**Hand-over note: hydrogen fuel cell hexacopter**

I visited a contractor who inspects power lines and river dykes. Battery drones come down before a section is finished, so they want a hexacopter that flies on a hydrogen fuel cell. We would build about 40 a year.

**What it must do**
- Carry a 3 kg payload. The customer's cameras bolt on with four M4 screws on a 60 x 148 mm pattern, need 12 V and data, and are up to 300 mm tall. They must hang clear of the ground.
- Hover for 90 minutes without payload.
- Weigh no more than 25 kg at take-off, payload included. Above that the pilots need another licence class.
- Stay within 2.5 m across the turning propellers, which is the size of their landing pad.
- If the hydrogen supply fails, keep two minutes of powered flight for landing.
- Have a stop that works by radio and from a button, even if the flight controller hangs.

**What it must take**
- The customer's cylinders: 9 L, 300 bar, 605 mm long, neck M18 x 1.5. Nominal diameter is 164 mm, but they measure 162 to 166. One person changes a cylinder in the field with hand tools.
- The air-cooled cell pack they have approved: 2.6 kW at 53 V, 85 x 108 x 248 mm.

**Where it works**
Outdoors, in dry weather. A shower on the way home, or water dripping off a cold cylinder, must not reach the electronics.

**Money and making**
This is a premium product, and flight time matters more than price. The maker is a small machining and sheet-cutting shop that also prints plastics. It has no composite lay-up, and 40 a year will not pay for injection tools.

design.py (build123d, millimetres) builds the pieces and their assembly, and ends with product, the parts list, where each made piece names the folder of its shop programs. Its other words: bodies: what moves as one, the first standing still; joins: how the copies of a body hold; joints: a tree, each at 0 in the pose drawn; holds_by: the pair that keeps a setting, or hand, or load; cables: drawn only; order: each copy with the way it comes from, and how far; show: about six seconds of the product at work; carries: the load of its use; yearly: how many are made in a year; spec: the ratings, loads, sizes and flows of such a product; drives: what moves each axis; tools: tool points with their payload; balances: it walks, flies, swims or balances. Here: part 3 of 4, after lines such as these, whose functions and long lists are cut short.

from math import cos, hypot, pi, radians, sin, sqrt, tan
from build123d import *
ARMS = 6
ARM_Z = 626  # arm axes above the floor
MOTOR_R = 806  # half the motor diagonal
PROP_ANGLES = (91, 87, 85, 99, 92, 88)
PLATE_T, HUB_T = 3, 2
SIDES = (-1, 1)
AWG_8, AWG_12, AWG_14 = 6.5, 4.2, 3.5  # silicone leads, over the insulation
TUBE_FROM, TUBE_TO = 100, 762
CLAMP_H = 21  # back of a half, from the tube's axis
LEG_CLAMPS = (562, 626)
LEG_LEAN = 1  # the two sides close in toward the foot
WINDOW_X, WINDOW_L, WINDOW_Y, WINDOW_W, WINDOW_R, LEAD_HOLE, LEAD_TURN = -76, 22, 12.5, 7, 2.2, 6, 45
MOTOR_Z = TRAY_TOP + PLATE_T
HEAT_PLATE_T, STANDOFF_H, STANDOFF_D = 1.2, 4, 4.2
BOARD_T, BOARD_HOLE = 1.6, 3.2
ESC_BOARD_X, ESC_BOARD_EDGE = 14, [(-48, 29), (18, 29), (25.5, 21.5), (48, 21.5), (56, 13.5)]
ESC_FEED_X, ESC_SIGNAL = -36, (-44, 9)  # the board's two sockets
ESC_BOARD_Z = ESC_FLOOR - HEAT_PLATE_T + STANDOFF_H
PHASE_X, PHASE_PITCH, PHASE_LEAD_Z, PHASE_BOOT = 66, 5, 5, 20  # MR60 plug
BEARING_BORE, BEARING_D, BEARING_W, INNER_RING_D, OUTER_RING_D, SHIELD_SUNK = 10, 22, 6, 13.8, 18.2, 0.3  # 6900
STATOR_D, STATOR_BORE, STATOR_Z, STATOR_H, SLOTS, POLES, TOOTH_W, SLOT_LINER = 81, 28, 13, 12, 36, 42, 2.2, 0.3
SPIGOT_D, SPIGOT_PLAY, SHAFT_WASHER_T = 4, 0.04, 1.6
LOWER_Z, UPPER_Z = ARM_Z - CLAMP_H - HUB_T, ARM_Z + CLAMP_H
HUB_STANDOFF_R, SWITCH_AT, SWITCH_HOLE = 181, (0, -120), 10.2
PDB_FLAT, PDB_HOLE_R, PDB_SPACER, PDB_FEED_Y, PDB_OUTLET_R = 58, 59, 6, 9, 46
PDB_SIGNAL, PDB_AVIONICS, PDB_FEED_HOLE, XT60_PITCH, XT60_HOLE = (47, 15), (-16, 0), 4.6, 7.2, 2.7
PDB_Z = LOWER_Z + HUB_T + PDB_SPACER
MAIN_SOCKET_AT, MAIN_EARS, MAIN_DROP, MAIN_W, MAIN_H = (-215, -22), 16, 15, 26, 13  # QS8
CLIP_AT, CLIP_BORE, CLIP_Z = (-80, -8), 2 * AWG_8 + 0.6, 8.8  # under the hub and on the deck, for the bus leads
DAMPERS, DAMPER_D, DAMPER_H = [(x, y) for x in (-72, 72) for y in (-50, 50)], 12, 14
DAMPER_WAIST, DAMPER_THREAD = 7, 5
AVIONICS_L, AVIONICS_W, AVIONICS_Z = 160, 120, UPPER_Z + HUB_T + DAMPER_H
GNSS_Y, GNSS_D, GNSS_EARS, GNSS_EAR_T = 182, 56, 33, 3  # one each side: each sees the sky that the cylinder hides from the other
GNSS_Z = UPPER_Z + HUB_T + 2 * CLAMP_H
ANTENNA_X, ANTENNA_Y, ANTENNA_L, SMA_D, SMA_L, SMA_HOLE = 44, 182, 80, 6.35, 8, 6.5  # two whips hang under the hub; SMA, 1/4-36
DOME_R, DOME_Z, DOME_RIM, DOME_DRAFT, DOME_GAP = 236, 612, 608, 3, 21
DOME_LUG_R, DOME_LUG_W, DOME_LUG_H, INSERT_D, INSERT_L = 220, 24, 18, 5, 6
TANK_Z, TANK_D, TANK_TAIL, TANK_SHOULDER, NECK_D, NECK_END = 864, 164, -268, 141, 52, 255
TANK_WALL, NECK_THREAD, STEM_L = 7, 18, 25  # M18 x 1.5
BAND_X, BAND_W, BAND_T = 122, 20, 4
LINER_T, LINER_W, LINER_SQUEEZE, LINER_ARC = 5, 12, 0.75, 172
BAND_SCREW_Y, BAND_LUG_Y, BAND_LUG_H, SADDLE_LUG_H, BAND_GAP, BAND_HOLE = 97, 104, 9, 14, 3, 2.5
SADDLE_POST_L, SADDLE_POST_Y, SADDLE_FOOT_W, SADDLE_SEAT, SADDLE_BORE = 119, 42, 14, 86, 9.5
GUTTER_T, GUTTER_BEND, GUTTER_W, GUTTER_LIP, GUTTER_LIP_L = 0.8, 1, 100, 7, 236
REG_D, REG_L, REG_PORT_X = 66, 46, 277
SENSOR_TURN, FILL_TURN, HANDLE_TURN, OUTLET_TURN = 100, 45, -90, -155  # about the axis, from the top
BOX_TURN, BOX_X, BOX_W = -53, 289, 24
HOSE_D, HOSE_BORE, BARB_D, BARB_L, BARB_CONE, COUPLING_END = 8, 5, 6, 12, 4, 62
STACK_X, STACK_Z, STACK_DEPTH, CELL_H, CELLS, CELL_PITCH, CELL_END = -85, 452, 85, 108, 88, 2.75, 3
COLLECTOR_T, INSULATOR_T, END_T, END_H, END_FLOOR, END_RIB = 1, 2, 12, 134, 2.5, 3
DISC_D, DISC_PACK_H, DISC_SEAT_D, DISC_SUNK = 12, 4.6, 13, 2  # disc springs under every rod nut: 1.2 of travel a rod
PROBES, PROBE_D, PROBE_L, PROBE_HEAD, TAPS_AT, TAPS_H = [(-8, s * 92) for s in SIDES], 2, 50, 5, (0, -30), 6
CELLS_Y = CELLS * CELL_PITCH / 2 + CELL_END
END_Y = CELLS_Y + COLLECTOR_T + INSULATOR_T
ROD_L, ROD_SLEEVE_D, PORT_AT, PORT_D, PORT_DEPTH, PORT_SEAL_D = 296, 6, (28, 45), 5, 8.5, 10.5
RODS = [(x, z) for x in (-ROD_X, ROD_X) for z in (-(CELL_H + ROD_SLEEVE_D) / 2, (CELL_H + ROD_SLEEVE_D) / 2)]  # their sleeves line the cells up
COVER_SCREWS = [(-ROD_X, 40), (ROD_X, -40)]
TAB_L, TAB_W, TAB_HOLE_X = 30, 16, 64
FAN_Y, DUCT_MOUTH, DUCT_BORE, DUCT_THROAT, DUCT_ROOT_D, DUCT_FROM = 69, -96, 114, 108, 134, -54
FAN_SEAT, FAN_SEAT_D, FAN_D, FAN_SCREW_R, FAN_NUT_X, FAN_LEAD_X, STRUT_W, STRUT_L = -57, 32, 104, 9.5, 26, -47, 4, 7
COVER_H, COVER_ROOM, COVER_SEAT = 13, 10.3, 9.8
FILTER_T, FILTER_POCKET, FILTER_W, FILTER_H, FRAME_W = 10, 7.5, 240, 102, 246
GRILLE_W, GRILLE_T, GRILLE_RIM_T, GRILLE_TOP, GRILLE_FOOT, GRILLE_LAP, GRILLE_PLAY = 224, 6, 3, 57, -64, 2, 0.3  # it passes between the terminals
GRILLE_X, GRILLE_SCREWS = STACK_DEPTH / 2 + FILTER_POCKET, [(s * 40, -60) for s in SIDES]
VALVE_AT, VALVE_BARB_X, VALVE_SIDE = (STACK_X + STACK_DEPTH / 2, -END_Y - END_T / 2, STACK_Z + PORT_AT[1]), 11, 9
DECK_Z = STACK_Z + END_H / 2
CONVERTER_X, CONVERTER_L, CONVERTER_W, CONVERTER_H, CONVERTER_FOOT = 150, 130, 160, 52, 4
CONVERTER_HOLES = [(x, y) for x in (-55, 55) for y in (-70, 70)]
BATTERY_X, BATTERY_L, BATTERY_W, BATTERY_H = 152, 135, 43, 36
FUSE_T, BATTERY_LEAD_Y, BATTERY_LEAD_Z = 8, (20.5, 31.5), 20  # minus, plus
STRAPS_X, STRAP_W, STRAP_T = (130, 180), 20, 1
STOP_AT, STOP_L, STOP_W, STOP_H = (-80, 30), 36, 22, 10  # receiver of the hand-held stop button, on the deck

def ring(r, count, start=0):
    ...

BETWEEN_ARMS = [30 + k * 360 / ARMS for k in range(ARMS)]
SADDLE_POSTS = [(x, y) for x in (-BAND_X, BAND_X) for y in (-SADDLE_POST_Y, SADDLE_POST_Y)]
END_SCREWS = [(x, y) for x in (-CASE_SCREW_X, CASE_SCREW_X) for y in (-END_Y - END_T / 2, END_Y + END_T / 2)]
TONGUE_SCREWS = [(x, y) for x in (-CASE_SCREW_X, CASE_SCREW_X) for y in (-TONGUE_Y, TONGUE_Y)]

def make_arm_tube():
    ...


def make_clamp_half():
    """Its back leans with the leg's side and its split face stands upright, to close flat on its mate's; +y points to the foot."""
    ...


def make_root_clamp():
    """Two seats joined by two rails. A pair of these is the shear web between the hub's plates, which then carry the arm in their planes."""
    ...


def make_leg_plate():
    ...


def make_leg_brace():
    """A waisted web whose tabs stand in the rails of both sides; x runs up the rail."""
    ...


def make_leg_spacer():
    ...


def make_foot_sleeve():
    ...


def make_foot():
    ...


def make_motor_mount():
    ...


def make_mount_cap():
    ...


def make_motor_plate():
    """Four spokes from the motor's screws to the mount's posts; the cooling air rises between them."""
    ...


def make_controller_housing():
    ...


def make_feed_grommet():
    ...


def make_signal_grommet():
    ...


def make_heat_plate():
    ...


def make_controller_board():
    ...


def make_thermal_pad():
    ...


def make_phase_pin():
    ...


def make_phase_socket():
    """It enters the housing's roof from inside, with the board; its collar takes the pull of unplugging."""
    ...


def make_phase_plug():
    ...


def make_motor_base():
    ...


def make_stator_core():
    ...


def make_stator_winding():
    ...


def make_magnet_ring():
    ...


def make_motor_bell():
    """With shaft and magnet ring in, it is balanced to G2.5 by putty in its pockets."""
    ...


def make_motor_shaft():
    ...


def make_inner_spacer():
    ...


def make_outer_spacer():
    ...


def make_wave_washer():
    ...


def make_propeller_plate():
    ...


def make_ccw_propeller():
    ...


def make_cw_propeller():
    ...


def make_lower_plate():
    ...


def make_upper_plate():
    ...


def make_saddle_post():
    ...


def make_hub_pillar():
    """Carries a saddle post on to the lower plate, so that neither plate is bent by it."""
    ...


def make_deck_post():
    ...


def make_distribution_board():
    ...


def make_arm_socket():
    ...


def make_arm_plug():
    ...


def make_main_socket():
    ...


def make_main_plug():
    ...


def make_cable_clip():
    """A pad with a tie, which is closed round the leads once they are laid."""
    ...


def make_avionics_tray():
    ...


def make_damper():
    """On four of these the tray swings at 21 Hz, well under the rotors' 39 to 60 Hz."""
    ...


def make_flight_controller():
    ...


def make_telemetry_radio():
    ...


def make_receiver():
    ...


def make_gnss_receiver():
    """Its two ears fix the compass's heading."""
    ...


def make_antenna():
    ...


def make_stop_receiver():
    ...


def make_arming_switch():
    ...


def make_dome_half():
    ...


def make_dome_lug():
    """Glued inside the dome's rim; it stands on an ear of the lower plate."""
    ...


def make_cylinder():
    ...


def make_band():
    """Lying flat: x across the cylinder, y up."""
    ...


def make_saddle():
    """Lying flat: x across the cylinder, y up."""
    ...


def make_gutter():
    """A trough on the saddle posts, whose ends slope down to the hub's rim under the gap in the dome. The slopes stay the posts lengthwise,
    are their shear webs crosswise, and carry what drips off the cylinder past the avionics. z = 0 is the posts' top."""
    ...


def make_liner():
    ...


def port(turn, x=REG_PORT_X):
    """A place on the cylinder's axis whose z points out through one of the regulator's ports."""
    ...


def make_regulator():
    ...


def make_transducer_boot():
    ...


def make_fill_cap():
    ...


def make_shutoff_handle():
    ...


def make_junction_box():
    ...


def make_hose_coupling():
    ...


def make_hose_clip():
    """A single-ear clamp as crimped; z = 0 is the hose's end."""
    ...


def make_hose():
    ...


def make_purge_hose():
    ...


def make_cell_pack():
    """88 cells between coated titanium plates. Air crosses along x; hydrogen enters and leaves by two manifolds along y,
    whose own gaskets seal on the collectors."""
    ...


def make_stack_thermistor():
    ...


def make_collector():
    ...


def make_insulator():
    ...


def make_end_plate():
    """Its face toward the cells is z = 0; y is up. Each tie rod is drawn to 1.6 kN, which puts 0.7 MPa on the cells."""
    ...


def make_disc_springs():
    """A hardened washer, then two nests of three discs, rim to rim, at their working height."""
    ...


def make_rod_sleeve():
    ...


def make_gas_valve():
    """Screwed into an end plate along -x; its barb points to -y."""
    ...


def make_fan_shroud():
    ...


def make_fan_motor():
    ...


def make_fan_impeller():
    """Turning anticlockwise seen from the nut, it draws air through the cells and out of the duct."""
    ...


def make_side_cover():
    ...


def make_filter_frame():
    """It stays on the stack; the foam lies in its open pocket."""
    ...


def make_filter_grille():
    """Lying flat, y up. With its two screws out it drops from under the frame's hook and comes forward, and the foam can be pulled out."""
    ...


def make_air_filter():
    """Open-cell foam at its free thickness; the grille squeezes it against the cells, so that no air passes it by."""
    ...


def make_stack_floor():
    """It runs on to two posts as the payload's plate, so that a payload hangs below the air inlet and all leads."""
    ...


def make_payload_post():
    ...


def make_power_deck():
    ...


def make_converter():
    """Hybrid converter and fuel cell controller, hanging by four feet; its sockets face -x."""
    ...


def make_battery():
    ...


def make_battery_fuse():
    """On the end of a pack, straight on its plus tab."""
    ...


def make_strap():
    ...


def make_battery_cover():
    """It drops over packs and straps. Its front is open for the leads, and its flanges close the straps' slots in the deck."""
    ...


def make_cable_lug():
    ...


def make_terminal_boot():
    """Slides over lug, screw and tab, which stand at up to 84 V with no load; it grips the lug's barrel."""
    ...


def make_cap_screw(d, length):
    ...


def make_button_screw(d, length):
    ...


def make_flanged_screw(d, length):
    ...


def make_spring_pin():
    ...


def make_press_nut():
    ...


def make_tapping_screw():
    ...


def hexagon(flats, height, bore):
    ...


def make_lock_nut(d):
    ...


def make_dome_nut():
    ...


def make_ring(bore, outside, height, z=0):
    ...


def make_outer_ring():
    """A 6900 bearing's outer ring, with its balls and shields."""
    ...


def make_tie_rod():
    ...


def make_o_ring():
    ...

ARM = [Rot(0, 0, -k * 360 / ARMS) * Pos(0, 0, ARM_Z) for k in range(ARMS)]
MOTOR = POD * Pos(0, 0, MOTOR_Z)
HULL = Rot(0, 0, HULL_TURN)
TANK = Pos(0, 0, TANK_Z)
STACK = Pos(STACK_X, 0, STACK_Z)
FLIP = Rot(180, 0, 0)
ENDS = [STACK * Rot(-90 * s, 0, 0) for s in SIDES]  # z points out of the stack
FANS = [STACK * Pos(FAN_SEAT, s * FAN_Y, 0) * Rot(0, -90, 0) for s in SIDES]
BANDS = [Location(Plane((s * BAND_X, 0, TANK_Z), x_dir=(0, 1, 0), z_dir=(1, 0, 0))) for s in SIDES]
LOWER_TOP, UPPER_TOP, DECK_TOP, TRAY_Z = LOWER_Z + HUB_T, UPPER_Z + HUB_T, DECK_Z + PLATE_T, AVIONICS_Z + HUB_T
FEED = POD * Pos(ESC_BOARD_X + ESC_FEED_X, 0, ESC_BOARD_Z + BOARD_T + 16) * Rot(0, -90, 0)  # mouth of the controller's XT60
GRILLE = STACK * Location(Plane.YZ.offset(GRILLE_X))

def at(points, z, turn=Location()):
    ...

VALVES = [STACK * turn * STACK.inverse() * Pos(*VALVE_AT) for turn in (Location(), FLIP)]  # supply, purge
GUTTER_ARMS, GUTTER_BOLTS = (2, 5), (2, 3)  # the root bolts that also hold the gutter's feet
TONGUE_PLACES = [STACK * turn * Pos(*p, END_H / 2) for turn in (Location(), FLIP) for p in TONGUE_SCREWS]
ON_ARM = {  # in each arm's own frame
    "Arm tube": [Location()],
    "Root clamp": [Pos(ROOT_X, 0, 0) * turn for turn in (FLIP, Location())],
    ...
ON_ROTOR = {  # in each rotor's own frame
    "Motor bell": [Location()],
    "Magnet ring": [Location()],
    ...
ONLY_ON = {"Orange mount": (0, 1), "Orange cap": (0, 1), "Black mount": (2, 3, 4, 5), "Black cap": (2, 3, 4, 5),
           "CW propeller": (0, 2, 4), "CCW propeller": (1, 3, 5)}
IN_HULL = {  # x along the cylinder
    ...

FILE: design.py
    "Dome lug": [Pos(0, 0, DOME_Z) * Rot(0, 0, a) for a in BETWEEN_ARMS],
    "Insert": at(ring(DOME_LUG_R, ARMS, 30), LOWER_TOP, FLIP) + TONGUE_PLACES + [GRILLE * p for p in at(GRILLE_SCREWS, 0)],
    "Dome screw": at(ring(DOME_LUG_R, ARMS, 30), LOWER_Z, FLIP),
    "Saddle": BANDS, "Band": BANDS,
    "Liner": [b * Rot(0, 0, a + 90 - LINER_ARC / 2) for a in (180, 0) for b in BANDS],
    "Saddle screw": at(SADDLE_POSTS, TANK_Z - SADDLE_SEAT),
    "Band screw": [Pos(s * BAND_X, y, TANK_Z + BAND_LUG_H) for s in SIDES for y in (-BAND_SCREW_Y, BAND_SCREW_Y)],
    "Cylinder": [TANK], "Regulator": [TANK],
    "Transducer boot": [TANK * port(SENSOR_TURN)],
    "Fill cap": [TANK * port(FILL_TURN)],
    "Shut-off handle": [TANK * port(HANDLE_TURN)],
    "Junction box": [TANK * port(BOX_TURN, BOX_X)],
    "Hose coupling": [TANK * port(OUTLET_TURN)],
    "Hose": [Location()],
    "Purge hose": [STACK],
    "Hose clip": [TANK * port(OUTLET_TURN) * Pos(0, 0, COUPLING_END), *[v * Pos(VALVE_BARB_X, -VALVE_SIDE, 0) * Rot(90, 0, 0) for v in VALVES]],
    "Cell pack": [STACK],
    "Stack thermistor": [STACK * p for p in at(PROBES, CELL_H / 2)],
    "Collector": [e * Pos(0, 0, CELLS_Y) for e in ENDS],
    "Insulator": [e * Pos(0, 0, CELLS_Y + COLLECTOR_T) for e in ENDS],
    "Port seal": [e * Pos(*PORT_AT, END_Y - INSULATOR_T / 2) for e in ENDS],
    "End plate": [e * Pos(0, 0, END_Y) for e in ENDS],
    "Tie rod": [ENDS[1] * p for p in at(RODS, ROD_L / 2)],
    "Rod sleeve": [ENDS[1] * p for p in at(RODS, 0.5 - END_Y)],
    "Disc springs": [e * p for e in ENDS for p in at(RODS, END_Y + END_T - DISC_SUNK)],
    "Rod nut": [e * p for e in ENDS for p in at(RODS, END_Y + END_T - DISC_SUNK + DISC_PACK_H)],
    "Gas valve": VALVES,
    "Cable lug": [e * Pos(TAB_HOLE_X, 0, CELLS_Y + COLLECTOR_T) for e in ENDS],
    "Lug screw": [e * Pos(TAB_HOLE_X, 0, CELLS_Y + COLLECTOR_T + 1.5) for e in ENDS],
    "Lug nut": [e * Pos(TAB_HOLE_X, 0, CELLS_Y) * FLIP for e in ENDS],
    "Terminal boot": [e * Pos(TAB_HOLE_X, 0, CELLS_Y + COLLECTOR_T) for e in ENDS],
    "Fan shroud": [STACK], "Filter frame": [STACK],
    "Air filter": [GRILLE * Pos(0, 0, -FILTER_T)],
    "Filter grille": [GRILLE],
    "Grille screw": [GRILLE * p for p in at(GRILLE_SCREWS, GRILLE_RIM_T)],
    "Fan motor": FANS, "Fan impeller": FANS,
    "Spinner nut": [f * Pos(0, 0, FAN_NUT_X) for f in FANS],
    "Fan screw": [f * p for f in FANS for p in at(ring(FAN_SCREW_R, 2, 45), FAN_SEAT - DUCT_FROM, FLIP)],
    "Side cover": [e * Pos(0, 0, END_Y + END_T) for e in ENDS],
    "Cover screw": [e * p for e in ENDS for p in at(COVER_SCREWS, END_Y + END_T + COVER_SEAT)],
    "Stack floor": [STACK * Pos(0, 0, -END_H / 2 - PLATE_T)],
    "Power deck": [Pos(0, 0, DECK_Z)],
    "Case screw": [STACK * turn * p for turn in (Location(), FLIP) for p in at(END_SCREWS + TONGUE_SCREWS, END_H / 2 + PLATE_T)]
    + [Pos(CONVERTER_X, 0, 0) * p for p in at(CONVERTER_HOLES, DECK_TOP)],
    "Converter": [Pos(CONVERTER_X, 0, DECK_Z)],
    "Battery": [Pos(BATTERY_X, s * BATTERY_W / 2, DECK_TOP) for s in SIDES],
    "Battery fuse": [Pos(BATTERY_X - BATTERY_L / 2, s * BATTERY_LEAD_Y[1], DECK_TOP + BATTERY_LEAD_Z) for s in SIDES],
    "Strap": [Pos(x, 0, DECK_TOP) for x in STRAPS_X],
    "Battery cover": [Pos(BATTERY_X, 0, DECK_TOP)],
    "Stop receiver": [Pos(*STOP_AT, DECK_TOP)],
}


def places(name):
    if name in IN_HULL:
        return [HULL * p for p in IN_HULL[name]]
    arms = ONLY_ON.get(name, range(ARMS))
    if name in ON_ROTOR:
        return [ARM[k] * MOTOR * Rot(0, 0, PROP_ANGLES[k]) * p for k in arms for p in ON_ROTOR[name]]
    raised = lambda k, i: GUTTER_T * (name == "Clamp bolt" and k in GUTTER_ARMS and i in GUTTER_BOLTS)
    return [Pos(0, 0, raised(k, i)) * ARM[k] * p for k in arms for i, p in enumerate(ON_ARM[name])]


def copies(name, piece):
    return [place * piece for place in places(name)]


if __name__ == "__main__":
    mount, cap = make_motor_mount(), make_mount_cap()
    assembly = Compound(children=[
        *copies("Lower plate", make_lower_plate()),  # Lower plate
        *copies("Upper plate", make_upper_plate()),  # Upper plate
        *copies("Hub standoff", hexagon(5.5, 2 * CLAMP_H, 3)),  # Hub standoff
        *copies("Hub screw", make_button_screw(3, 10)),  # Hub screw
        *copies("Arm tube", make_arm_tube()),  # Arm tube
        *copies("Root clamp", make_root_clamp()),  # Root clamp
        *copies("Clamp half", make_clamp_half()),  # Clamp half
        *copies("Clamp pin", make_spring_pin()),  # Clamp pin
        *copies("Clamp bolt", make_cap_screw(4, 55)),  # Clamp bolt
        *copies("Clamp nut", make_lock_nut(4)),  # Clamp nut
        *copies("Leg plate", make_leg_plate()),  # Leg plate
        *copies("Leg brace", make_leg_brace()),  # Leg brace
        *copies("Leg spacer", make_leg_spacer()),  # Leg spacer
        *copies("Spacer screw", make_button_screw(3, 10)),  # Spacer screw
        *copies("Foot", make_foot()),  # Foot
        *copies("Foot sleeve", make_foot_sleeve()),  # Foot sleeve
        *copies("Foot bolt", make_button_screw(4, 35)),  # Foot bolt
        *copies("Foot nut", make_lock_nut(4)),  # Foot nut
        *copies("Orange mount", mount),  # Orange mount
        *copies("Black mount", mount),  # Black mount
        *copies("Orange cap", cap),  # Orange cap
        *copies("Black cap", cap),  # Black cap
        *copies("Pinch screw", make_cap_screw(3, 12)),  # Pinch screw
        *copies("Lock screw", make_button_screw(3, 6)),  # Lock screw
        *copies("Motor plate", make_motor_plate()),  # Motor plate
        *copies("Plate screw", make_flanged_screw(4, 12)),  # Plate screw
        *copies("Motor screw", make_button_screw(4, 10)),  # Motor screw
        *copies("Motor base", make_motor_base()),  # Motor base
        *copies("Stator core", make_stator_core()),  # Stator core
        *copies("Stator winding", make_stator_winding()),  # Stator winding
        *copies("Outer ring", make_outer_ring()),  # Outer ring
        *copies("Inner ring", make_ring(BEARING_BORE, INNER_RING_D, BEARING_W)),  # Inner ring
        *copies("Outer spacer", make_outer_spacer()),  # Outer spacer
        *copies("Wave washer", make_wave_washer()),  # Wave washer
        *copies("Inner spacer", make_inner_spacer()),  # Inner spacer
        *copies("Motor bell", make_motor_bell()),  # Motor bell
        *copies("Magnet ring", make_magnet_ring()),  # Magnet ring
        *copies("Motor shaft", make_motor_shaft()),  # Motor shaft
        *copies("Shaft washer", make_ring(4.3, 12, SHAFT_WASHER_T)),  # Shaft washer
        *copies("Shaft screw", make_button_screw(4, 10)),  # Shaft screw
        *copies("CW propeller", make_cw_propeller()),  # CW propeller
        *copies("CCW propeller", make_ccw_propeller()),  # CCW propeller
        *copies("Propeller plate", make_propeller_plate()),  # Propeller plate
        *copies("Propeller screw", make_cap_screw(3, 20)),  # Propeller screw
        *copies("Controller housing", make_controller_housing()),  # Controller housing
        *copies("Feed grommet", make_feed_grommet()),  # Feed grommet
        *copies("Signal grommet", make_signal_grommet()),  # Signal grommet
        *copies("Heat plate", make_heat_plate()),  # Heat plate
        *copies("Board standoff", make_ring(3, STANDOFF_D, STANDOFF_H)),  # Board standoff
        *copies("Thermal pad", make_thermal_pad()),  # Thermal pad
        *copies("Controller board", make_controller_board()),  # Controller board
        *copies("Board screw", make_button_screw(3, 5)),  # Board screw
        *copies("Housing screw", make_button_screw(4, 35)),  # Housing screw
        *copies("Lid screw", make_tapping_screw()),  # Lid screw
        *copies("Pod socket", make_arm_socket()),  # Pod socket
        *copies("Pod plug", make_arm_plug()),  # Pod plug
        *copies("Phase pin", make_phase_pin()),  # Phase pin
        *copies("Phase socket", make_phase_socket()),  # Phase socket
        *copies("Phase plug", make_phase_plug()),  # Phase plug
        *copies("Distribution board", make_distribution_board()),  # Distribution board
        *copies("Board spacer", make_ring(3.2, 6, PDB_SPACER)),  # Board spacer
        *copies("Board bolt", make_button_screw(3, 16)),  # Board bolt
        *copies("Board nut", make_lock_nut(3)),  # Board nut
        *copies("Arm socket", make_arm_socket()),  # Arm socket
        *copies("Arm plug", make_arm_plug()),  # Arm plug
        *copies("Main socket", make_main_socket()),  # Main socket
        *copies("Main plug", make_main_plug()),  # Main plug
        *copies("Arming switch", make_arming_switch()),  # Arming switch
        *copies("Switch nut", hexagon(16, 5, 10)),  # Switch nut
        *copies("Damper", make_damper()),  # Damper
        *copies("Damper screw", make_button_screw(3, 6)),  # Damper screw
        *copies("Avionics tray", make_avionics_tray()),  # Avionics tray
        *copies("Flight controller", make_flight_controller()),  # Flight controller
        *copies("Telemetry radio", make_telemetry_radio()),  # Telemetry radio
        *copies("Receiver", make_receiver()),  # Receiver
        *copies("GNSS receiver", make_gnss_receiver()),  # GNSS receiver
        *copies("Antenna", make_antenna()),  # Antenna
        *copies("Antenna nut", hexagon(8, 2, SMA_D)),  # Antenna nut
        *copies("Saddle post", make_saddle_post()),  # Saddle post
        *copies("Gutter", make_gutter()),  # Gutter
        *copies("Hub pillar", make_hub_pillar()),  # Hub pillar
        *copies("Pillar bolt", make_cap_screw(5, 55)),  # Pillar bolt
        *copies("Cable clip", make_cable_clip()),  # Cable clip
        *copies("Deck post", make_deck_post()),  # Deck post
        *copies("Payload post", make_payload_post()),  # Payload post
        *copies("Payload nut", make_press_nut()),  # Payload nut
        *copies("Post screw", make_button_screw(5, 12)),  # Post screw
        *copies("Dome half", make_dome_half()),  # Dome half
        *copies("Dome lug", make_dome_lug()),  # Dome lug
        *copies("Insert", make_ring(4, INSERT_D, INSERT_L, -INSERT_L)),  # Insert
        *copies("Dome screw", make_button_screw(4, 10)),  # Dome screw
        *copies("Saddle", make_saddle()),  # Saddle
        *copies("Band", make_band()),  # Band
        *copies("Liner", make_liner()),  # Liner
        *copies("Saddle screw", make_cap_screw(5, 20)),  # Saddle screw
        *copies("Band screw", make_cap_screw(5, 25)),  # Band screw
        *copies("Cylinder", make_cylinder()),  # Cylinder
        *copies("Regulator", make_regulator()),  # Regulator
        *copies("Transducer boot", make_transducer_boot()),  # Transducer boot
        *copies("Fill cap", make_fill_cap()),  # Fill cap
        *copies("Shut-off handle", make_shutoff_handle()),  # Shut-off handle
        *copies("Junction box", make_junction_box()),  # Junction box
        *copies("Hose coupling", make_hose_coupling()),  # Hose coupling
        *copies("Hose", make_hose()),  # Hose
        *copies("Purge hose", make_purge_hose()),  # Purge hose
        *copies("Hose clip", make_hose_clip()),  # Hose clip
        *copies("Cell pack", make_cell_pack()),  # Cell pack
        *copies("Stack thermistor", make_stack_thermistor()),  # Stack thermistor
        *copies("Collector", make_collector()),  # Collector
        *copies("Insulator", make_insulator()),  # Insulator
        *copies("Port seal", make_o_ring()),  # Port seal

        *copies("End plate", make_end_plate()),  # End plate
        *copies("Tie rod", make_tie_rod()),  # Tie rod
        *copies("Rod sleeve", make_rod_sleeve()),  # Rod sleeve
        *copies("Disc springs", make_disc_springs()),  # Disc springs
        *copies("Rod nut", make_lock_nut(4)),  # Rod nut
        *copies("Gas valve", make_gas_valve()),  # Gas valve
        *copies("Cable lug", make_cable_lug()),  # Cable lug
        *copies("Lug screw", make_button_screw(5, 10)),  # Lug screw
        *copies("Lug nut", make_lock_nut(5)),  # Lug nut
        *copies("Terminal boot", make_terminal_boot()),  # Terminal boot
        *copies("Fan shroud", make_fan_shroud()),  # Fan shroud
        *copies("Fan motor", make_fan_motor()),  # Fan motor
        *copies("Fan impeller", make_fan_impeller()),  # Fan impeller
        *copies("Spinner nut", make_dome_nut()),  # Spinner nut
        *copies("Fan screw", make_button_screw(3, 8)),  # Fan screw
        *copies("Side cover", make_side_cover()),  # Side cover
        *copies("Cover screw", make_button_screw(3, 10)),  # Cover screw
        *copies("Filter frame", make_filter_frame()),  # Filter frame
        *copies("Air filter", make_air_filter()),  # Air filter
        *copies("Filter grille", make_filter_grille()),  # Filter grille
        *copies("Grille screw", make_button_screw(4, 10)),  # Grille screw
        *copies("Stack floor", make_stack_floor()),  # Stack floor
        *copies("Power deck", make_power_deck()),  # Power deck
        *copies("Case screw", make_button_screw(4, 10)),  # Case screw
        *copies("Converter", make_converter()),  # Converter
        *copies("Battery", make_battery()),  # Battery
        *copies("Battery fuse", make_battery_fuse()),  # Battery fuse
        *copies("Strap", make_strap()),  # Strap
        *copies("Battery cover", make_battery_cover()),  # Battery cover
        *copies("Stop receiver", make_stop_receiver()),  # Stop receiver
    ])


# ================================================================ product
def on(k, name, *which):
    """The copies of a piece on arm k, or those of them with these indices."""
    arms, each = list(ONLY_ON.get(name, range(ARMS))), len({**ON_ARM, **ON_ROTOR}[name])
    return [f"{name}-{arms.index(k) * each + i + 1}" for i in which or range(each)] if k in arms else []


def one(k, *names):
    return [copy for name in names for copy in on(k, name)][0]


def every(name, *which):
    if name in IN_HULL:
        return [f"{name}-{i + 1}" for i in which or range(len(IN_HULL[name]))]
    return [copy for k in range(ARMS) for copy in on(k, name, *which)]


def point(frame, p=(0, 0, 0)):
    return [round(v, 3) for v in (frame * Pos(*p)).position]


def heading(frame, v):
    return [round(c, 5) for c in ((frame * Pos(*v)).position - frame.position).normalized()]


def put(names, way=(0, 0, 1), travel=40, frame=HULL):
    return {"put": [names] if isinstance(names, str) else names, "from": heading(frame, way), "travel": travel}


def group(name, first, *steps):
    return {"group": name, "steps": [{"put": [first]}, *steps]}


def lead(d, colour, frame, *stations):
    """A cable through stations (x, y, z), or (x, y, z, direction); without one it points from the station before to the one after."""
    spots = [Vector(*s[:3]) for s in stations]
    ways = [s[3] if len(s) > 3 else spots[min(k + 1, len(spots) - 1)] - spots[max(k - 1, 0)] for k, s in enumerate(stations)]
    return {"d": d, "finish": SHEATH[colour], "through": [["frame", point(frame, p), heading(frame, w)] for p, w in zip(spots, ways)]}


SHEATH = {"red": "#d8261c plastic", "black": "black rubber"}
OUT, IN, LEFT, RIGHT, RISE, FALL = (1, 0, 0), (-1, 0, 0), (0, 1, 0), (0, -1, 0), (0, 0, 1), (0, 0, -1)
CLAMP_WAYS = [FALL, RISE, *[(0, s, -tan(radians(LEG_LEAN))) for s in SIDES for _ in LEG_CLAMPS]]


def arm_cables(k):
    plug_z, board_x, pole = PDB_Z + BOARD_T + 4 - ARM_Z, MOTOR_R + ESC_BOARD_X, XT60_PITCH / 2
    (feed, _, feed_z), window, lead_z = point(FEED, (9, 0, 0)), MOTOR_R + WINDOW_X, MOTOR_Z + PHASE_LEAD_Z
    power = [lead(AWG_12, colour, ARM[k], (PDB_FLAT + 11, s * pole, plug_z, OUT), (TUBE_FROM + 10, s * pole, -6, OUT), (window, s * pole, -6, OUT),
                  (feed - 14, s * pole, feed_z + 13, OUT), (feed, s * pole, feed_z, FALL)) for s, colour in ((1, "red"), (-1, "black"))]
    signal = lead(3, "black", ARM[k], (*PDB_SIGNAL, plug_z - 4, RISE), (*PDB_SIGNAL, plug_z + 1, RISE), (PDB_SIGNAL[0] + 13, 14, 4, OUT),
                  (TUBE_FROM + 10, 3, 3, OUT), (window - 12, 3, 3, OUT), (window, 11.5, 11.5, (0, 1, 1)), (window, 15.5, 15.5, (0, 1, 1)),
                  (window, 22, 18.2, LEFT), (window, 31.2, 9, FALL), (window, 31.2, -8, FALL), (window + 8, 22, -24, (1, -1.4, -0.5)),
                  (TUBE_TO - 4, ESC_SIGNAL[1], ESC_BOARD_Z + 4, OUT), (TUBE_TO + 4, ESC_SIGNAL[1], ESC_BOARD_Z + 4, OUT),
                  (board_x + ESC_SIGNAL[0], ESC_SIGNAL[1], ESC_BOARD_Z + 3.2, OUT))
    phases = [lead(AWG_14, "black", ARM[k], (MOTOR_R + PHASE_X - PHASE_BOOT, y, lead_z, IN), (MOTOR_R + STATOR_D / 2 - 7.5, y, lead_z, IN))
              for y in (-PHASE_PITCH, 0, PHASE_PITCH)]
    return [*power, signal, *phases]


def hull_cables():
    front, socket_z = CONVERTER_X - CONVERTER_L / 2, DECK_Z - 26
    main_x, main_y, main_z, port_z = *MAIN_SOCKET_AT, LOWER_Z - MAIN_DROP, TRAY_Z + 13
    clipped = lambda s, z, way: [(CLIP_AT[0] + x * way[0], CLIP_AT[1] + s * AWG_8 / 2, z, way) for x in (-8, 8)]
    rise = lambda s: [(front - 4, s * 4, socket_z, IN), (20, s * 4, DECK_Z, (-1, 0, 0.8)), (-25, s * 3.5 - 4, DECK_TOP + 14, IN),
                      *clipped(s, DECK_TOP + CLIP_Z, IN)]
    from_stack = lambda p, h: [(STACK_X + p[0], p[1], STACK_Z + CELL_H / 2 + h, RISE), (STACK_X + p[0], p[1], DECK_TOP + 2, RISE),
                               (STACK_X + p[0] + 14, p[1], DECK_TOP + 16, OUT)]
    pole, loop, pack = MAIN_W / 4, 20, BATTERY_X - BATTERY_L / 2
    into_plug = lambda s: [(main_x, main_y + s * (pole + 2 * loop), main_z, IN), (main_x - 30, main_y + s * (pole + 2 * loop), main_z, IN),
                           (main_x - 30 - loop, main_y + s * (pole + loop), main_z, (0, -s, 0)), (main_x - 30, main_y + s * pole, main_z, OUT)]
    cables = [lead(AWG_8, colour, HULL, (STACK_X + TAB_HOLE_X + 23, s * (CELLS_Y + 5), STACK_Z, OUT), (38, s * 90, STACK_Z + 20, (0.3, -s, 0.5)),
                   (front - 4, s * 52, socket_z, OUT)) for s, colour in ((-1, "red"), (1, "black"))]
    cables += [lead(AWG_8, colour, HULL, (x, s * y, DECK_TOP + BATTERY_LEAD_Z, IN), (front - 31, s * y, DECK_Z - 2, FALL), (front - 4, s * y, socket_z, OUT))
               for s in SIDES for x, y, colour in zip((pack, pack - FUSE_T), BATTERY_LEAD_Y, ("black", "red"))]
    cables += [lead(3, "black", HULL, (pack, s * 13, DECK_TOP + BATTERY_LEAD_Z, IN), (front - 26, s * 13, DECK_Z + 3, FALL),
                    (front - 13, s * 13, DECK_Z - 10, OUT), (front, s * 13, DECK_Z - 10, OUT)) for s in SIDES]
    cables += [lead(AWG_8, "red", HULL, *rise(-1), (-155, -36, 562), *into_plug(-1)),
               lead(AWG_8, "black", HULL, *rise(1), (-155, 6, 562), *into_plug(1))]
    cables += [lead(AWG_8, colour, HULL, (main_x + 10, main_y + s * pole, main_z, OUT), (-170, main_y + s * pole, main_z, OUT),
                    *clipped(s, LOWER_Z - CLIP_Z, OUT), (-21, s * PDB_FEED_Y, main_z - 2, OUT), (0, s * PDB_FEED_Y, PDB_Z - 4, RISE), (0, s * PDB_FEED_Y, PDB_Z, RISE))
               for s, colour in ((-1, "red"), (1, "black"))]
    cables += [
        lead(4, "black", HULL, (-35, 0, port_z, RISE), (-35, 0, port_z + 6, RISE), (-47.5, 0, port_z + 18.5, IN), (-60, 0, port_z + 6, FALL),
             (-59, 0, AVIONICS_Z + 2, FALL), (-42, 0, UPPER_Z - 3, (1, 0, -0.7)), (*PDB_AVIONICS, PDB_Z + 8, FALL), (*PDB_AVIONICS, PDB_Z + BOARD_T, FALL)),
        *[lead(2.5, "black", HULL, (-35, s * 13, port_z, RISE), (-35, s * 13, port_z + 8, RISE), (-33, s * 27, port_z + 21, (0.2, s, 0)),
               (-31, s * 41, port_z + 8, FALL), (-31, s * 41, TRAY_Z + 12.5 - s / 2, FALL)) for s in SIDES],
        *[lead(2.5, "black", HULL, (26, s * 13, port_z, RISE), (26, s * 13, port_z + 8, RISE), (22, s * 45, port_z + 34, (-0.2, s, 0)),
               (0, s * (GNSS_Y - GNSS_D / 2), GNSS_Z + 5, (0, s, 0))) for s in SIDES],
        *[lead(2, "black", HULL, (x, s * 42, TRAY_Z + 6, OUT), (34, s * 64, TRAY_Z + 8, (0, s, 0)), (38, s * 140, UPPER_TOP + 16, (0, s, -0.4)),
               (40, s * 160, UPPER_Z - 3, (0, s, -1)), (ANTENNA_X, s * ANTENNA_Y, LOWER_Z + SMA_L, FALL)) for s, x in ((-1, 9), (1, 13 + SMA_L))],
        lead(2.5, "black", HULL, (9, -50, TRAY_Z + 6, OUT), (22, -68, TRAY_Z + 8, RIGHT), (24, -135, UPPER_TOP + 22, RIGHT), (26, -154, UPPER_TOP, FALL),
             (26, -154, LOWER_Z - 10, FALL), (100, -122, DECK_Z), (front + 40, -CONVERTER_W / 2, socket_z, LEFT)),
        lead(2.5, "black", HULL, (SWITCH_AT[0] + 2, SWITCH_AT[1], LOWER_TOP + 19, RISE), (6, -136, LOWER_TOP + 34, RIGHT), (10, -152, LOWER_TOP + 18, FALL),
             (10, -152, LOWER_Z - 10, FALL), (88, -120, DECK_Z - 4), (front + 28, -CONVERTER_W / 2, socket_z, LEFT)),
        lead(4, "black", HULL, *from_stack(TAPS_AT, TAPS_H), (20, -48, DECK_Z, (1, 0, -0.6)), (front, -47, DECK_Z - 10, OUT)),
        lead(2.5, "black", HULL, (STOP_AT[0] + STOP_L / 2, STOP_AT[1], DECK_TOP + 5, OUT), (-25, 28, DECK_TOP + 8, OUT),
             (20, 26, DECK_Z, (1, 0, -0.6)), (front, 26, DECK_Z - 10, OUT)),
        *[lead(2.5, "black", HULL, *from_stack(probe, PROBE_HEAD), (5, s * 56, DECK_TOP + 8, (1, -0.3 * s, -0.4)), (45, s * 56, DECK_Z - 9, OUT),
               (front, s * 56, DECK_Z - 10, OUT)) for s, probe in zip(SIDES, PROBES)],
        lead(2.5, "black", HULL, (*SWITCH_AT, LOWER_TOP + 19, RISE), (0, -100, UPPER_Z - 6, LEFT), (20, -40, UPPER_Z - 6, (1, 1, 0)),
             (47, -18, UPPER_TOP + 2, (1, 0.4, 0.8)), (58, -13, TRAY_Z + 2, RISE), (58, -13, port_z + 6, RISE), (46.5, -13, port_z + 17.5, IN),
             (35, -13, port_z + 6, FALL), (35, -13, port_z, FALL)),
        lead(3, "black", HULL, (front, 46, DECK_Z - 9, IN), (45, 48, DECK_TOP + 4, RISE), (24, 152, LOWER_Z - 10, RISE), (24, 152, UPPER_TOP + 6, RISE),
             (48, 80, port_z + 24, RIGHT), (38, 18, port_z + 26, (-0.3, -1, 0)), (35, 0, port_z + 8, FALL), (35, 0, port_z, FALL))]
    for s in SIDES:
        fan_x = STACK_X + FAN_LEAD_X
        cables += [lead(2.5, "black", HULL, (STACK_X + FAN_SEAT, s * FAN_Y, STACK_Z, OUT), (fan_x, s * FAN_Y, STACK_Z + 10, RISE),
                        (fan_x, s * FAN_Y, DECK_TOP + 1, RISE), (fan_x + 10, s * FAN_Y, DECK_TOP + 11, OUT), (-70, s * FAN_Y, DECK_TOP + 11, OUT),
                        (20, s * 42, DECK_Z, (1, -0.2 * s, -0.6)), (front, s * 39, DECK_Z - 12, OUT)),
                   lead(2.5, "black", HULL, (VALVE_AT[0] + 42, -s * VALVE_AT[1], STACK_Z - s * PORT_AT[1], OUT),
                        (22, s * 85, STACK_Z + 12 - s * 32, (0.3, -s, 0.2 * s)), (front, s * 34, socket_z - 14, OUT))]
    boot, box = TANK * port(SENSOR_TURN), TANK * port(BOX_TURN, BOX_X)
    cables += [
        lead(5, "black", HULL, (*point(boot, (0, 0, 106)), heading(boot, RISE)), (290, 124, 852), (316, 108, 869), (344, 80, 884), (364, 44, 894),
             (365, 4, 898), (340, -26, 894), (*point(box, (BOX_W / 2, -4, 41)), IN)),
        lead(2.5, "black", HULL, (NECK_END + REG_L - 8, 0, TANK_Z + REG_D / 2 + 3, RISE), (304, 0, 922, (1, -0.3, 0)), (318, -16, 906, (0, -1, -1.5)),
             (*point(box, (BOX_W / 2, 7, 41)), IN)),
        lead(4, "black", HULL, (*point(box, (6, -BOX_W / 2, 41)), heading(box, RIGHT)), (294, -56, 802), (274, -55, 742), (263, -61, 672), (260, -63, 600),
             (252, -58, 520), (CONVERTER_X + CONVERTER_L / 2, -50, socket_z, IN))]
    return cables


def pinned(k):
    """Each clamp of an arm with its spring pins: the root's lower and upper, then the leg's four."""
    return zip(on(k, "Root clamp") + on(k, "Clamp half"), [on(k, "Clamp pin", *pins) for pins in ((1, 3), (0, 2), (4,), (6,), (5,), (7,))])


def arm_joins(k):
    tube, base, bell = one(k, "Arm tube"), one(k, "Motor base"), one(k, "Motor bell")
    shell = [one(k, "Orange mount", "Black mount"), one(k, "Orange cap", "Black cap")]
    return [*[[half, tube, "clamp"] for half in on(k, "Root clamp") + on(k, "Clamp half") + shell],
            *[[brace, plate, "glue"] for brace in on(k, "Leg brace") for plate in on(k, "Leg plate")],
            *[[pin, clamp, "press"] for clamp, pins in pinned(k) for pin in pins], [one(k, "Pod plug"), one(k, "Pod socket"), "press"],
            [one(k, "Pod plug"), one(k, "Feed grommet"), "press"],
            [on(k, "Outer ring")[1], base, "press"], [one(k, "Pod socket"), one(k, "Controller board"), "solder"],
            *[[pin, one(k, end), "solder"] for pin in on(k, "Phase pin") for end in ("Controller board", "Phase socket")],
            *[[stud, one(k, "Heat plate"), "press"] for stud in on(k, "Board standoff")],
            *[[bush_, wall, "snap"] for bush_, wall in zip(on(k, "Signal grommet") + on(k, "Feed grommet"), [tube] + 2 * on(k, "Controller housing"))],
            [one(k, "Stator core"), base, "glue"], [one(k, "Magnet ring"), bell, "glue"], [one(k, "Motor shaft"), bell, "press"],
            [one(k, "Thermal pad"), one(k, "Heat plate"), "glue"],
            # plugs are held by their sprung contacts
            [one(k, "Phase plug"), one(k, "Phase socket"), "press"], [one(k, "Arm plug"), one(k, "Arm socket"), "press"],
            [one(k, "Arm socket"), "Distribution board-1", "solder"]]


def clamp_groups(k):
    return [group(f"clamp {k + 1}.{i}", clamp, put(pins, way, 12, ARM[k])) for i, ((clamp, pins), way) in enumerate(zip(pinned(k), CLAMP_WAYS))]


def leg_steps(k):
    """The leg is built on the bench. The clamp halves hang on the tube by their pins, and the leg's open top slides up over them."""
    step = lambda names, way, travel=40: put(names, way, travel, ARM[k])
    return [group(f"leg {k + 1}", on(k, "Leg plate")[1], step(on(k, "Leg brace") + on(k, "Leg spacer"), RIGHT),
                  step(on(k, "Foot bolt") + on(k, "Spacer screw", 1), LEFT), step(on(k, "Foot sleeve"), RIGHT), step(on(k, "Foot"), RIGHT),
                  step(on(k, "Leg plate", 0), RIGHT), step(on(k, "Foot nut") + on(k, "Spacer screw", 0), RIGHT, 20)),
            *[step(f"@clamp {k + 1}.{i}", CLAMP_WAYS[i], 25) for i in range(2, 6)], step(f"@leg {k + 1}", FALL, 70),
            step(on(k, "Clamp bolt", 4, 5, 6, 7), LEFT, 65), step(on(k, "Clamp nut", 4, 5, 6, 7), RIGHT, 20)]


def pod_groups(k):
    n, bearing = k + 1, lambda i: put(on(k, "Outer ring", i) + on(k, "Inner ring", i), FALL)
    return [group(f"rotor {n}", one(k, "Motor bell"), put(on(k, "Motor shaft"), RISE, 45), put(on(k, "Magnet ring"), FALL)),
            group(f"motor {n}", one(k, "Motor base"), bearing(1), put(on(k, "Outer spacer") + on(k, "Inner spacer"), FALL),
                  put(on(k, "Wave washer"), FALL), bearing(0),
                  put(on(k, "Stator core") + on(k, "Stator winding")), put(f"@rotor {n}", RISE, 45), put(on(k, "Shaft washer"), FALL),
                  put(on(k, "Shaft screw"), FALL), put(on(k, "Motor plate"), FALL), put(on(k, "Motor screw"), FALL)),
            group(f"circuit {n}", one(k, "Controller board"), put(on(k, "Phase pin") + on(k, "Pod socket")), put(on(k, "Phase socket"))),
            group(f"board {n}", one(k, "Heat plate"), put(on(k, "Board standoff"), FALL), put(on(k, "Thermal pad")),
                  put(f"@circuit {n}"), put(on(k, "Board screw"))),
            group(f"controller {n}", one(k, "Controller housing"), put(on(k, "Feed grommet")),
                  put(on(k, "Signal grommet", 1), IN, 10, ARM[k]), put(f"@board {n}", FALL, 60), put(on(k, "Lid screw"), FALL))]


def stack_end(i, way):
    return [put(every(name, i), way) for name in ("Collector", "Insulator", "Port seal", "End plate")]


DOME_WAY = [(0, 14), (4.5, 8.3), (30, 32), (200, 100)]  # moves outward and up: off the arms, and from under the saddles' lugs
GRILLE_WAY = [(0, 0, -GRILLE_LAP - GRILLE_PLAY), (12, 0, 0), (0, 0, GRILLE_LAP), (36, 0, 0), (0, 300, 0)]  # from under the hook, past the terminals, aside
GUTTER_FIXINGS = {name: [copy for k in GUTTER_ARMS for copy in on(k, name, *GUTTER_BOLTS)] for name in ("Clamp bolt", "Clamp nut")}
ROOT_FIXINGS = {name: [copy for copy in every(name, 0, 1, 2, 3) if copy not in late] for name, late in GUTTER_FIXINGS.items()}
ORDER = [
    {"put": ["Lower plate-1"]},
    put("Main socket-1", FALL), put(every("Hub screw", 12, 13)), put("Arming switch-1"), put("Switch nut-1", FALL),
    put(every("Antenna"), FALL), put(every("Antenna nut") + every("Board spacer")),
    group("distribution", "Distribution board-1", put(every("Arm socket"))), put("@distribution"),
    put(every("Board bolt")), put(every("Board nut"), FALL),
    put(every("Hub standoff", *range(6)) + every("Hub pillar")), put(every("Hub screw", *range(6)), FALL),
    *[built for k in range(ARMS) for built in clamp_groups(k)],
    *[put(f"@clamp {k + 1}.0") for k in range(ARMS)], put(every("Arm tube")), *[put(f"@clamp {k + 1}.1") for k in range(ARMS)],
    put(every("Cable clip", 0), FALL),
    *[put(on(k, "Signal grommet", 0), (0, 1, 1), 10, ARM[k]) for k in range(ARMS)],
    *[put(on(k, "Arm plug"), OUT, 12, ARM[k]) for k in range(ARMS)],
    group("upper deck", "Upper plate-1", put(every("Hub standoff", *range(6, 10)) + every("Damper")),
          put(every("Hub screw", *range(14, 18)) + every("Damper screw", 0, 1, 2, 3), FALL)),
    put("@upper deck"), put(ROOT_FIXINGS["Clamp bolt"] + every("Hub screw", *range(6, 12)), RISE, 65), put(ROOT_FIXINGS["Clamp nut"], FALL),
    put(every("Saddle post")), put(every("Pillar bolt"), FALL, 70),
    *[step for k in range(ARMS) for step in leg_steps(k)],
    *[put(one(k, "Orange mount", "Black mount"), OUT, 80, ARM[k]) for k in range(ARMS)], put(every("Orange cap") + every("Black cap")),
    put(every("Lock screw") + every("Pinch screw")),
    *[built for k in range(ARMS) for built in pod_groups(k)],
    *[put(f"@controller {k + 1}", FALL) for k in range(ARMS)], put(every("Housing screw"), FALL, 45), put(every("Pod plug")),
    *[put(f"@motor {k + 1}") for k in range(ARMS)], put(every("Plate screw")), put(every("Phase plug")),
    group("shroud", "Fan shroud-1", put(every("Insert", 6, 7)), put(every("Insert", 10, 11), FALL),
          *[put(every("Fan motor", i) + every("Fan impeller", i), IN, 45) for i in (0, 1)], put(every("Fan screw"), OUT), put(every("Spinner nut"), IN)),
    group("filter", "Filter frame-1", put(every("Insert", 8, 9)), put(every("Insert", 12, 13), FALL), put(every("Insert", 14, 15), OUT)),
    group("floor", "Stack floor-1", put(every("Payload nut"))),
    group("fuel cell", "Cell pack-1", *stack_end(0, RIGHT), put(every("Tie rod"), RIGHT, 300), put(every("Disc springs", 0, 1, 2, 3), RIGHT),
          put(every("Rod nut", 0, 1, 2, 3), RIGHT), put(every("Rod sleeve"), LEFT, 280), *stack_end(1, LEFT), put(every("Disc springs", 4, 5, 6, 7), LEFT),
          put(every("Rod nut", 4, 5, 6, 7), LEFT), put(every("Gas valve"), OUT), put(every("Stack thermistor"), RISE, 70),
          put("@shroud", IN), put("@filter", OUT), put("Air filter-1", OUT), put("@floor", FALL), put(every("Case screw", *range(8, 16)), FALL),
          *[step for i, out, inward in ((0, RIGHT, LEFT), (1, LEFT, RIGHT)) for step in (
              put(every("Side cover", i), out), put(every("Cover screw", 2 * i, 2 * i + 1), out), put(every("Cable lug", i), out),
              put(every("Lug screw", i), out), put(every("Lug nut", i), inward, 15), put(every("Terminal boot", i), OUT, 50))]),
    group("power", "Power deck-1", put(every("Deck post")), put(every("Post screw", 0, 1, 2, 3) + every("Payload post"), FALL),
          put(every("Post screw", 8, 9)), put(every("Battery", 0)), put(every("Battery", 1) + every("Cable clip", 1)), put(every("Battery fuse"), IN),
          {"put": every("Strap"), "in_place": "threaded"}, put(["Battery cover-1", "Stop receiver-1"]),
          put("Converter-1", FALL), put("@fuel cell", FALL),
          put(every("Case screw", *range(8), *range(16, 20))), put(every("Post screw", 10, 11), FALL)),
    put("@power", FALL), put(every("Post screw", 4, 5, 6, 7), RISE, 70),
    put("Avionics tray-1"), put(every("Damper screw", 4, 5, 6, 7)), put(["Flight controller-1", "Telemetry radio-1", "Receiver-1", *every("GNSS receiver")]),
    put(every("Hub screw", *range(18, 22))),
    put("Gutter-1"), put(every("Saddle")), put(every("Saddle screw") + GUTTER_FIXINGS["Clamp bolt"], RISE, 65), put(GUTTER_FIXINGS["Clamp nut"], FALL, 12),
    put(every("Liner", 0, 1), RISE, 90),
    *[group(f"dome {i + 1}", f"Dome half-{i + 1}", put(every("Dome lug", *range(3 * i, 3 * i + 3)), FALL),
            put(every("Insert", *range(3 * i, 3 * i + 3)), FALL)) for i in (0, 1)],
    *[{"put": [f"@dome {i + 1}"], "path": [point(HULL, (0, s * y, z)) for y, z in DOME_WAY]} for i, s in enumerate((1, -1))],
    put(every("Dome screw"), FALL),
    group("gas", "Cylinder-1", put([f"{name}-1" for name in ("Regulator", "Transducer boot", "Fill cap", "Shut-off handle", "Junction box", "Hose coupling")], OUT)),
    put("@gas", RISE, 90), *[group(f"hoop {i + 1}", f"Band-{i + 1}", put(every("Liner", i + 2), FALL, 90)) for i in (0, 1)],
    put("@hoop 1", RISE, 90), put("@hoop 2", RISE, 90), put(every("Band screw")),
    # the clips are strung on the hoses, which are then pushed over their barbs
    {"put": ["Hose-1", "Purge hose-1"], "in_place": "threaded"}, {"put": every("Hose clip"), "in_place": "threaded"}, put("Main plug-1", IN),
    {"put": ["Filter grille-1"], "path": [point(HULL, move) for move in GRILLE_WAY]}, put(every("Grille screw"), OUT),
    put(every("CW propeller") + every("CCW propeller")), put(every("Propeller plate")), put(every("Propeller screw")),
]


def made(folder, material, finish, **more):
    return {"folder": folder, "material": material, "finish": finish, **more}


def unit(name, finish, material, grams, **more):
    return {"bought": name, "finish": finish, "material": material, "grams": grams, **more}


def thread(d, pitch, start, end, male=False):
    return {"male": male, "d": d, "pitch": pitch, "from": list(start), "to": list(end)}


LAMINATE, CARBON, ALLOY, BLACK, BRIGHT = "phenolic laminate", "#1d1e20 plastic", "aluminium 6061-T6", "#232427 anodised aluminium", "aluminium"
ORANGE = "#f07818 anodised aluminium"
FRAME = "carbon fibre"  # epoxy tube and sheet, bought in; it conducts, so the decks stay phenolic
STATOR, FAN = "brushless stator 8112, 36 slots, 100 rpm/V, 48 V 26 A", "brushless fan motor with 104 mm impeller, 48 V 40 W"
REGULATOR = "hydrogen regulator 300 to 0.5 bar with neck seal, shut-off, fill port, relief valve, burst disc and pressure transducer"
CONVERTER = ("fuel cell controller and hybrid DC converter 48 V 2500 W, 160 A peak, with output switch and stop loop, cell protection, "
             "cell voltage monitor and thermistor inputs")
XT60_PLUG = unit("XT60 plug 60 A", "#f2c014 plastic", "PA6", 3.5)
VALVE = "hydrogen solenoid valve, normally shut, swivel stem M5 with captive seal, 12 V 2 W"


def spin(turns, seconds, yaw=0):
    moves = {f"rotor {k + 1}": turns * 360 + (yaw if k % 2 else -yaw) * 360 for k in range(ARMS)}
    return {"move": {**moves, "fan 1": turns * 720, "fan 2": turns * 720}, "seconds": seconds, "steady": True}


product = {
    "name": "Hydrogen fuel cell hexacopter",
    "yearly": 40,
    "pieces": {
        "Lower plate": made("lower_plate", FRAME, CARBON),
        "Upper plate": made("upper_plate", FRAME, CARBON),
        "Hub standoff": unit("hexagon standoff M3 x 42, female both ends", "#232427 paint", "aluminium", 2.2,
                             threads=[thread(3, 0.5, (0, 0, 0), (0, 0, 10)), thread(3, 0.5, (0, 0, 2 * CLAMP_H), (0, 0, 2 * CLAMP_H - 10))]),
        "Hub screw": {"bought": "ISO7380 M3x10", "finish": "stainless steel"},
        "Arm tube": made("arm_tube", FRAME, "#34363a plastic"),
        "Root clamp": made("root_clamp", ALLOY, BLACK),
        "Clamp half": made("clamp_half", ALLOY, BLACK),
        "Clamp pin": unit("slotted spring pin ISO 8752 3 x 8", "stainless steel", "stainless steel", 0.3),
        "Clamp bolt": {"bought": "ISO4762 M4x55", "finish": "stainless steel"},
        "Clamp nut": {"bought": "ISO10511 M4", "finish": "blackened steel"},
        "Leg plate": made("leg_plate", FRAME, CARBON),
        "Leg brace": made("leg_brace", FRAME, CARBON),
        "Leg spacer": made("leg_spacer", ALLOY, ORANGE),
        "Spacer screw": {"bought": "ISO7380 M3x10", "finish": "stainless steel"},
        "Foot": made("foot", "rubber EPDM", "black rubber"),
        "Foot sleeve": made("foot_sleeve", ALLOY, BRIGHT),
        "Foot bolt": {"bought": "ISO7380 M4x35", "finish": "stainless steel"},
        "Foot nut": {"bought": "ISO10511 M4", "finish": "blackened steel"},
        "Orange mount": made("motor_mount", ALLOY, ORANGE),
        "Black mount": made("motor_mount", ALLOY, BLACK),
        "Orange cap": made("mount_cap", ALLOY, ORANGE),
        "Black cap": made("mount_cap", ALLOY, BLACK),
        "Pinch screw": {"bought": "ISO4762 M3x12", "finish": "stainless steel"},
        "Lock screw": {"bought": "ISO7380 M3x6", "finish": "stainless steel"},
        "Motor plate": made("motor_plate", FRAME, CARBON),
        "Plate screw": unit("flanged button head screw ISO 7380-2, M4 x 12", "stainless steel", "stainless steel", 1.7,
                            threads=[thread(4, 0.7, (0, 0, 0), (0, 0, -12), male=True)]),
        "Motor screw": {"bought": "ISO7380 M4x10", "finish": "stainless steel"},
        "Motor base": made("motor_base", ALLOY, BRIGHT),
        "Stator core": unit(STATOR, "grey steel", "electrical steel", 100),
        "Stator winding": unit(STATOR, "copper", "copper", 50),
        "Outer ring": {"bought": "BEARING 6900"},
        "Inner ring": {"bought": "BEARING 6900"},
        "Outer spacer": made("outer_spacer", ALLOY, BRIGHT),
        "Wave washer": unit("bearing preload wave washer for a 22 mm bore, three nested turns of 0.3 strip, 2.1 free, 120 N at 1.2", "blackened steel",
                            "spring steel", 0.8, flexible=True),
        "Inner spacer": made("inner_spacer", ALLOY, BRIGHT),
        "Motor bell": made("motor_bell", ALLOY, "#e6e7e9 anodised aluminium"),
        "Magnet ring": unit("outrunner rotor ring 87 mm, 42 magnets", "#111113 paint", "steel", 75),
        "Motor shaft": made("motor_shaft", "stainless steel 303", "stainless steel"),
        "Shaft washer": unit("thick washer DIN 7349 M4", "stainless steel", "stainless steel", 1.2),
        "Shaft screw": {"bought": "ISO7380 M4x10", "finish": "stainless steel"},
        "CW propeller": unit("carbon propeller 30 x 10 inch, clockwise", "#55575c plastic", "carbon fibre", 100),
        "CCW propeller": unit("carbon propeller 30 x 10 inch, anticlockwise", "#55575c plastic", "carbon fibre", 100),
        "Propeller plate": made("propeller_plate", ALLOY, BLACK),
        "Propeller screw": {"bought": "ISO4762 M3x20", "finish": "stainless steel"},
        "Controller housing": made("controller_housing", "PA12", "#8f949b plastic"),
        "Feed grommet": unit("membrane grommet for a 20 mm hole, pierced for an XT60 plug", "black rubber", "rubber EPDM", 1.4),
        "Signal grommet": unit("grommet for a 6 mm hole and a 3 mm lead", "black rubber", "rubber EPDM", 0.15),
        "Heat plate": made("heat_plate", "aluminium 5052-H32", BRIGHT),
        "Board standoff": {"bought": "STANDOFF M3x4"},
        "Thermal pad": unit("thermal gap pad 24 x 36 x 3.5, ceramic-filled, 3 W/mK, self-adhesive", "#7f9fc0 rubber", "silicone", 8),
        "Controller board": made("controller_board", "FR4", "green"),
        "Board screw": {"bought": "ISO7380 M3x5", "finish": "stainless steel"},
        "Housing screw": {"bought": "ISO7380 M4x35", "finish": "stainless steel"},
        "Lid screw": {"bought": "TAPPING 2.2x6.5", "finish": "stainless steel"},
        "Pod socket": unit("XT60 upright board socket 60 A", "#f2c014 plastic", "PA6", 3.5),
        "Pod plug": XT60_PLUG,
        "Phase pin": made("phase_pin", "copper", "tin"),
        "Phase socket": unit("MR60 socket, 3 poles 30 A", "#f0642a plastic", "PA6", 4),
        "Phase plug": unit("MR60 angle plug with boot, 3 poles 30 A", "#2a2a2c plastic", "PA6", 5),
        "Distribution board": made("distribution_board", "FR4", "green"),
        "Board spacer": unit("nylon spacer 6 x 3.2 x 6", "white plastic", "PA6", 0.15),
        "Board bolt": {"bought": "ISO7380 M3x16", "finish": "stainless steel"},
        "Board nut": {"bought": "ISO10511 M3", "finish": "stainless steel"},
        "Arm socket": unit("XT60PW board socket 60 A", "#f2c014 plastic", "PA6", 4),
        "Arm plug": XT60_PLUG,
        "Main socket": unit("QS8 anti-spark panel socket, 8 mm contacts, 110 A, 180 A peak", "#2a2a2c plastic", "PA6", 20,
                            threads=[thread(3, 0.5, (0, s * MAIN_EARS, 0), (0, s * MAIN_EARS, MAIN_H / 2 - MAIN_DROP)) for s in SIDES]),
        "Main plug": unit("QS8 plug, 8 mm contacts, 110 A, 180 A peak", "#f2c014 plastic", "PA6", 15),
        "Arming switch": unit("latching arming and stop button with lamp, two poles, neck M10 x 0.75, 24 V 1 A", "#2a2a2c plastic", "PA6", 6,
                              threads=[thread(10, 0.75, (0, 0, 0), (0, 0, -10), male=True)]),
        "Switch nut": {"bought": "ISO4035 M10x0.75", "finish": "stainless steel"},
        "Damper": unit("silicone gel mount 12 x 14, 0.7 N/mm, M3 female both ends", "black rubber", "silicone", 2,
                       threads=[thread(3, 0.5, (0, 0, z), (0, 0, z + way * DAMPER_THREAD)) for z, way in ((0, 1), (DAMPER_H, -1))]),
        "Damper screw": {"bought": "ISO7380 M3x6", "finish": "stainless steel"},
        "Avionics tray": made("avionics_tray", LAMINATE, CARBON),
        "Flight controller": unit("flight controller with gyros, accelerometers and barometer, 5 V 3 W", "#e8731a plastic", "ABS", 75),
        "Telemetry radio": unit("telemetry radio, 5 V 1 W", "#2a2a2c plastic", "ABS", 30),
        "Receiver": unit("radio control receiver, 5 V 0.3 W", "#2a2a2c plastic", "ABS", 15),
        "GNSS receiver": unit("GNSS receiver with compass, 5 V 0.5 W", "#2a2a2c plastic", "ABS", 45),
        "Antenna": unit("sleeve dipole antenna 2.4 GHz on an SMA bulkhead jack", "#1a1a1c plastic", "ABS", 10,
                        threads=[thread(SMA_D, 0.706, (0, 0, 0), (0, 0, SMA_L), male=True)]),
        "Antenna nut": unit("SMA bulkhead nut 1/4-36", "brass", "brass", 0.4, threads=[thread(SMA_D, 0.706, (0, 0, 0), (0, 0, 2))]),
        "Gutter": made("gutter", "aluminium 5052-H32", BLACK),
        "Saddle post": made("saddle_post", ALLOY, BLACK),
        "Hub pillar": made("hub_pillar", ALLOY, BLACK),
        "Pillar bolt": {"bought": "ISO4762 M5x55", "finish": "stainless steel"},
        "Cable clip": unit("self-adhesive cable tie mount 20 x 20 with tie", "#1a1a1c plastic", "PA6", 1.2),
        "Deck post": made("deck_post", ALLOY, BLACK),
        "Payload post": made("payload_post", ALLOY, BLACK),
        "Payload nut": {"bought": "CLINCH M4"},  # the broaching kind, for laminate
        "Post screw": {"bought": "ISO7380 M5x12", "finish": "stainless steel"},
        "Dome half": made("dome_half", "ASA", "#1f2123 plastic"),
        "Dome lug": made("dome_lug", "ASA", "#1f2123 plastic"),
        "Insert": {"bought": "INSERT M4x6"},
        "Dome screw": {"bought": "ISO7380 M4x10", "finish": "stainless steel"},
        "Saddle": made("saddle", ALLOY, BRIGHT),
        "Band": made("band", ALLOY, BRIGHT),
        "Liner": made("liner", "rubber EPDM", "black rubber"),
        "Saddle screw": {"bought": "ISO4762 M5x20", "finish": "stainless steel"},
        "Band screw": {"bought": "ISO4762 M5x25", "finish": "stainless steel"},
        "Cylinder": unit("carbon-wrapped hydrogen cylinder 9 L 300 bar, neck M18 x 1.5", "#b8261a paint", "carbon fibre", 4000,
                         threads=[thread(NECK_THREAD, 1.5, (NECK_END, 0, 0), (NECK_END - STEM_L - 5, 0, 0))]),
        "Regulator": unit(REGULATOR, "aluminium", "aluminium", 290,
                          threads=[thread(NECK_THREAD, 1.5, (NECK_END, 0, 0), (NECK_END - STEM_L, 0, 0), male=True)]),
        "Transducer boot": unit(REGULATOR, "#2a2a2c plastic", "PA6", 4),
        "Fill cap": unit(REGULATOR, "#d9c3a5 plastic", "PA6", 5),
        "Shut-off handle": unit(REGULATOR, "#2a2a2c plastic", "PA6", 5),
        "Junction box": unit(REGULATOR, "#1a1a1c plastic", "ABS", 12),
        "Hose coupling": unit(REGULATOR, "#1a1a1c plastic", "acetal (POM)", 12),
        "Hose": unit("hydrogen hose 8 x 5, polyurethane, 10 bar", "black rubber", "TPU", 26, flexible=True),
        "Purge hose": unit("hydrogen hose 8 x 5, polyurethane, 10 bar, 220 long", "black rubber", "TPU", 8, flexible=True),
        "Hose clip": unit("single-ear hose clamp 7 to 8.7 mm", "stainless steel", "stainless steel", 0.7, flexible=True),
        "Cell pack": unit("PEM fuel cell pack, 88 open-cathode cells with voltage taps, 53 V 2640 W", "#55585e paint", "titanium", 2090),
        "Stack thermistor": unit("insulated thermistor probe NTC 10k, 2 x 50", "#1a1a1c plastic", "PA6", 1.5),
        "Collector": made("collector", "copper", "gold"),
        "Insulator": made("insulator", LAMINATE, "#8a5a2b plastic"),
        "Port seal": {"bought": "ORING 5x2.5", "material": "rubber FKM"},
        "End plate": made("end_plate", ALLOY, BRIGHT),
        "Tie rod": {"bought": "ROD M4x296", "finish": "stainless steel"},
        "Rod sleeve": unit("PTFE sleeving 6 x 4.2", "white plastic", "PTFE", 7),
        "Disc springs": unit("six disc springs 12 x 4.2 x 0.6 on a hardened washer, 5.2 free, 1.6 kN at 4.6", "blackened steel", "spring steel", 3.1),
        "Rod nut": {"bought": "ISO10511 M4", "finish": "stainless steel"},
